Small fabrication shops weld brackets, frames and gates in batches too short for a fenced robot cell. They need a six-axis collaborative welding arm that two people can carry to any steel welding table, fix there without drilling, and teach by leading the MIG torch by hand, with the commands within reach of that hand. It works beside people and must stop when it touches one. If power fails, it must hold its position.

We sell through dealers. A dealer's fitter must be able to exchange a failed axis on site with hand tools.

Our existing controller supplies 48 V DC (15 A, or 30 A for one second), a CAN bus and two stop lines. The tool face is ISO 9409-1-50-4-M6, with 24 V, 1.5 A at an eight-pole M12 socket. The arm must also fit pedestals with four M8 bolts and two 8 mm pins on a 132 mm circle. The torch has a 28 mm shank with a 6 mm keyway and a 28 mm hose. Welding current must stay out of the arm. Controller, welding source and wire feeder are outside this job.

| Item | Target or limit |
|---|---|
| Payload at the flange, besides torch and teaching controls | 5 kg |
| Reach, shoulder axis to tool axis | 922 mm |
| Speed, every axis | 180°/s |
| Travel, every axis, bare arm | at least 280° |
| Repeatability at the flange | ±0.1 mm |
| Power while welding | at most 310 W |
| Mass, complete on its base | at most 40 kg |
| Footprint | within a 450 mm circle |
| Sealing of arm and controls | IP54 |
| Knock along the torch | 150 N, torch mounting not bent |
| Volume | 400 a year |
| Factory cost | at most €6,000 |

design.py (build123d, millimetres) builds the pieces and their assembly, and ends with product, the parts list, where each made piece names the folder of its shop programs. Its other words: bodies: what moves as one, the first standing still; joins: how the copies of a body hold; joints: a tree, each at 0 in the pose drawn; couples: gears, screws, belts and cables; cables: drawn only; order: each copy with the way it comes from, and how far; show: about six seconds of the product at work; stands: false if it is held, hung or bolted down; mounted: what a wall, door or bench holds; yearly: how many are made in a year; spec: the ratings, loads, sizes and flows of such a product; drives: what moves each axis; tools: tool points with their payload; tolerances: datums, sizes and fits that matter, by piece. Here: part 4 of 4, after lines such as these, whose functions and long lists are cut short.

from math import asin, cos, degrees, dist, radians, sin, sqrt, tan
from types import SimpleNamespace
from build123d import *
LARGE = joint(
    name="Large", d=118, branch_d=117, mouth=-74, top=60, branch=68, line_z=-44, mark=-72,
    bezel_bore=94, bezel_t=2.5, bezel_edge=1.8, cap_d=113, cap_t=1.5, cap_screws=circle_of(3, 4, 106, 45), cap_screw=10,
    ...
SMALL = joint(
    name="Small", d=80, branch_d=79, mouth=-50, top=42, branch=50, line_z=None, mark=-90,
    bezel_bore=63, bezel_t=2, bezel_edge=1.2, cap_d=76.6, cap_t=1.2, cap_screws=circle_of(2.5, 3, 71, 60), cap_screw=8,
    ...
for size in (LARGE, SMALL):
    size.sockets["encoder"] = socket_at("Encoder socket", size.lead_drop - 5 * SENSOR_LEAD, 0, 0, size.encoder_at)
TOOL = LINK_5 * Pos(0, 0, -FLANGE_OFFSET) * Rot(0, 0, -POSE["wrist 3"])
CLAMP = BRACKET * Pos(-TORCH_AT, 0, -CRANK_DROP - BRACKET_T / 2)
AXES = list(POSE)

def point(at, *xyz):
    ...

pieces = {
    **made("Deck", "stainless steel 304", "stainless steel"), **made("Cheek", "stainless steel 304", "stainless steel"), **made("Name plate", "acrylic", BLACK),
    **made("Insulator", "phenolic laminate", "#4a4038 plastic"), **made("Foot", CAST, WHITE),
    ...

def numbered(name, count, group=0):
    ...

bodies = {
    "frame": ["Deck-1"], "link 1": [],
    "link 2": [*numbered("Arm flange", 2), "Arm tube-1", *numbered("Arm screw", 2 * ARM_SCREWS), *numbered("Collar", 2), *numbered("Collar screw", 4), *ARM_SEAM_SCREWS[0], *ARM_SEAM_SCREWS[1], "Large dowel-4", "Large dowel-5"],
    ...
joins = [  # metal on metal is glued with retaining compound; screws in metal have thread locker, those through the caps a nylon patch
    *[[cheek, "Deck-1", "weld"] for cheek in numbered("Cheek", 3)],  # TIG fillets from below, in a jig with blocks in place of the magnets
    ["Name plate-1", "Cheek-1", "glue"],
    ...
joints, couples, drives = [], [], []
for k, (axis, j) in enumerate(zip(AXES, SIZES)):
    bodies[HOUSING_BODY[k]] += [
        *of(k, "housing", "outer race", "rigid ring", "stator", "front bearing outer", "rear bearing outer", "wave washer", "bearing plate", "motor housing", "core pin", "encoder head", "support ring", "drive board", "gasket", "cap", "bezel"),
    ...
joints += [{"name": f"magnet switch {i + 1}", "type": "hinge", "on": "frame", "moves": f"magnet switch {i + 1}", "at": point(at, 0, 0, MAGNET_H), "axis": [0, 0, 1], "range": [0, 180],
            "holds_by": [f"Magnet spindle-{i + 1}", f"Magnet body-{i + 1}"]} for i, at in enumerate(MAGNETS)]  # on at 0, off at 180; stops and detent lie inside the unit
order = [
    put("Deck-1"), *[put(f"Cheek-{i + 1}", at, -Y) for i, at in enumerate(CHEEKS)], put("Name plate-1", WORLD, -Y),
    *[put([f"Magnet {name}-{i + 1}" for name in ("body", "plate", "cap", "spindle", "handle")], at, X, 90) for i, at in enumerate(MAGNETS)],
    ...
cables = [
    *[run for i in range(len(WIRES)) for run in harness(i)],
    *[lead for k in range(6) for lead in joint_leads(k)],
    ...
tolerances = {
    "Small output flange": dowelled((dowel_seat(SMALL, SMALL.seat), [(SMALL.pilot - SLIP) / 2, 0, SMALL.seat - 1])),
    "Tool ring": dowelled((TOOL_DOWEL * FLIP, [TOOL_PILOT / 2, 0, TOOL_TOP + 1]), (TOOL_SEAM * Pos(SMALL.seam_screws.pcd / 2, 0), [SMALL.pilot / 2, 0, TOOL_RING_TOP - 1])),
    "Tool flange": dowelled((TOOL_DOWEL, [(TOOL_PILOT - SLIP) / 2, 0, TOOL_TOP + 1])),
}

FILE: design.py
product = {
    "name": "Six-axis collaborative welding arm, 5 kg, on a magnetic frame",
    "yearly": 400,
    "pieces": pieces, "bodies": bodies, "joins": joins, "joints": joints, "couples": couples, "drives": drives, "order": order, "cables": cables, "tolerances": tolerances,
    "tools": [{"on": "Tool flange-1", "at": point(TOOL, 0, 0, 0), "payload_kg": 5}],
    "stands": False, "mounted": numbered("Magnet body", 3),  # switched on, they hold to the steel table; 155 Nm would twist the frame, so on them the base drive is limited to 50 Nm, and its brake is the light one
    "show": [
        {"move": {"base": -15, "shoulder": 38, "elbow": -8, "wrist 1": -30, "wrist 2": 12, "wrist 3": 25}, "seconds": 1.3},
        {"move": {"base": 15, "shoulder": 38, "elbow": -8, "wrist 1": -30, "wrist 2": -12, "wrist 3": -25}, "seconds": 2, "steady": True},
        {"move": {"base": 90, "shoulder": 10, "elbow": -25, "wrist 1": 25, "wrist 2": -35, "wrist 3": -60}, "seconds": 1},
        {"move": {"base": -90, "shoulder": 25, "elbow": -10, "wrist 1": -15, "wrist 2": 25, "wrist 3": 60}, "seconds": 1.6},
        {"move": {axis: 0 for axis in AXES}, "seconds": 1},
    ],
    "spec": {
        "grams": 22000 + 11000 + 2200,
        "volts": 48, "watts": 310, "mates": [["Tool flange-1", "PCD 50"], ["Foot-1", "PCD 132"]],
        "ip": 54,  # of the arm and the keypad
        "loads": [{"joint": "shoulder", "newton_metres": LARGE.peak}, {"joint": "wrist 1", "newton_metres": SMALL.peak},
                  {"on": "Clamp block-1", "newtons": 150, "way": [0, 0, 1], "at": point(CLAMP, 0, 0, 0)}],  # the torch strikes the work
    },
}
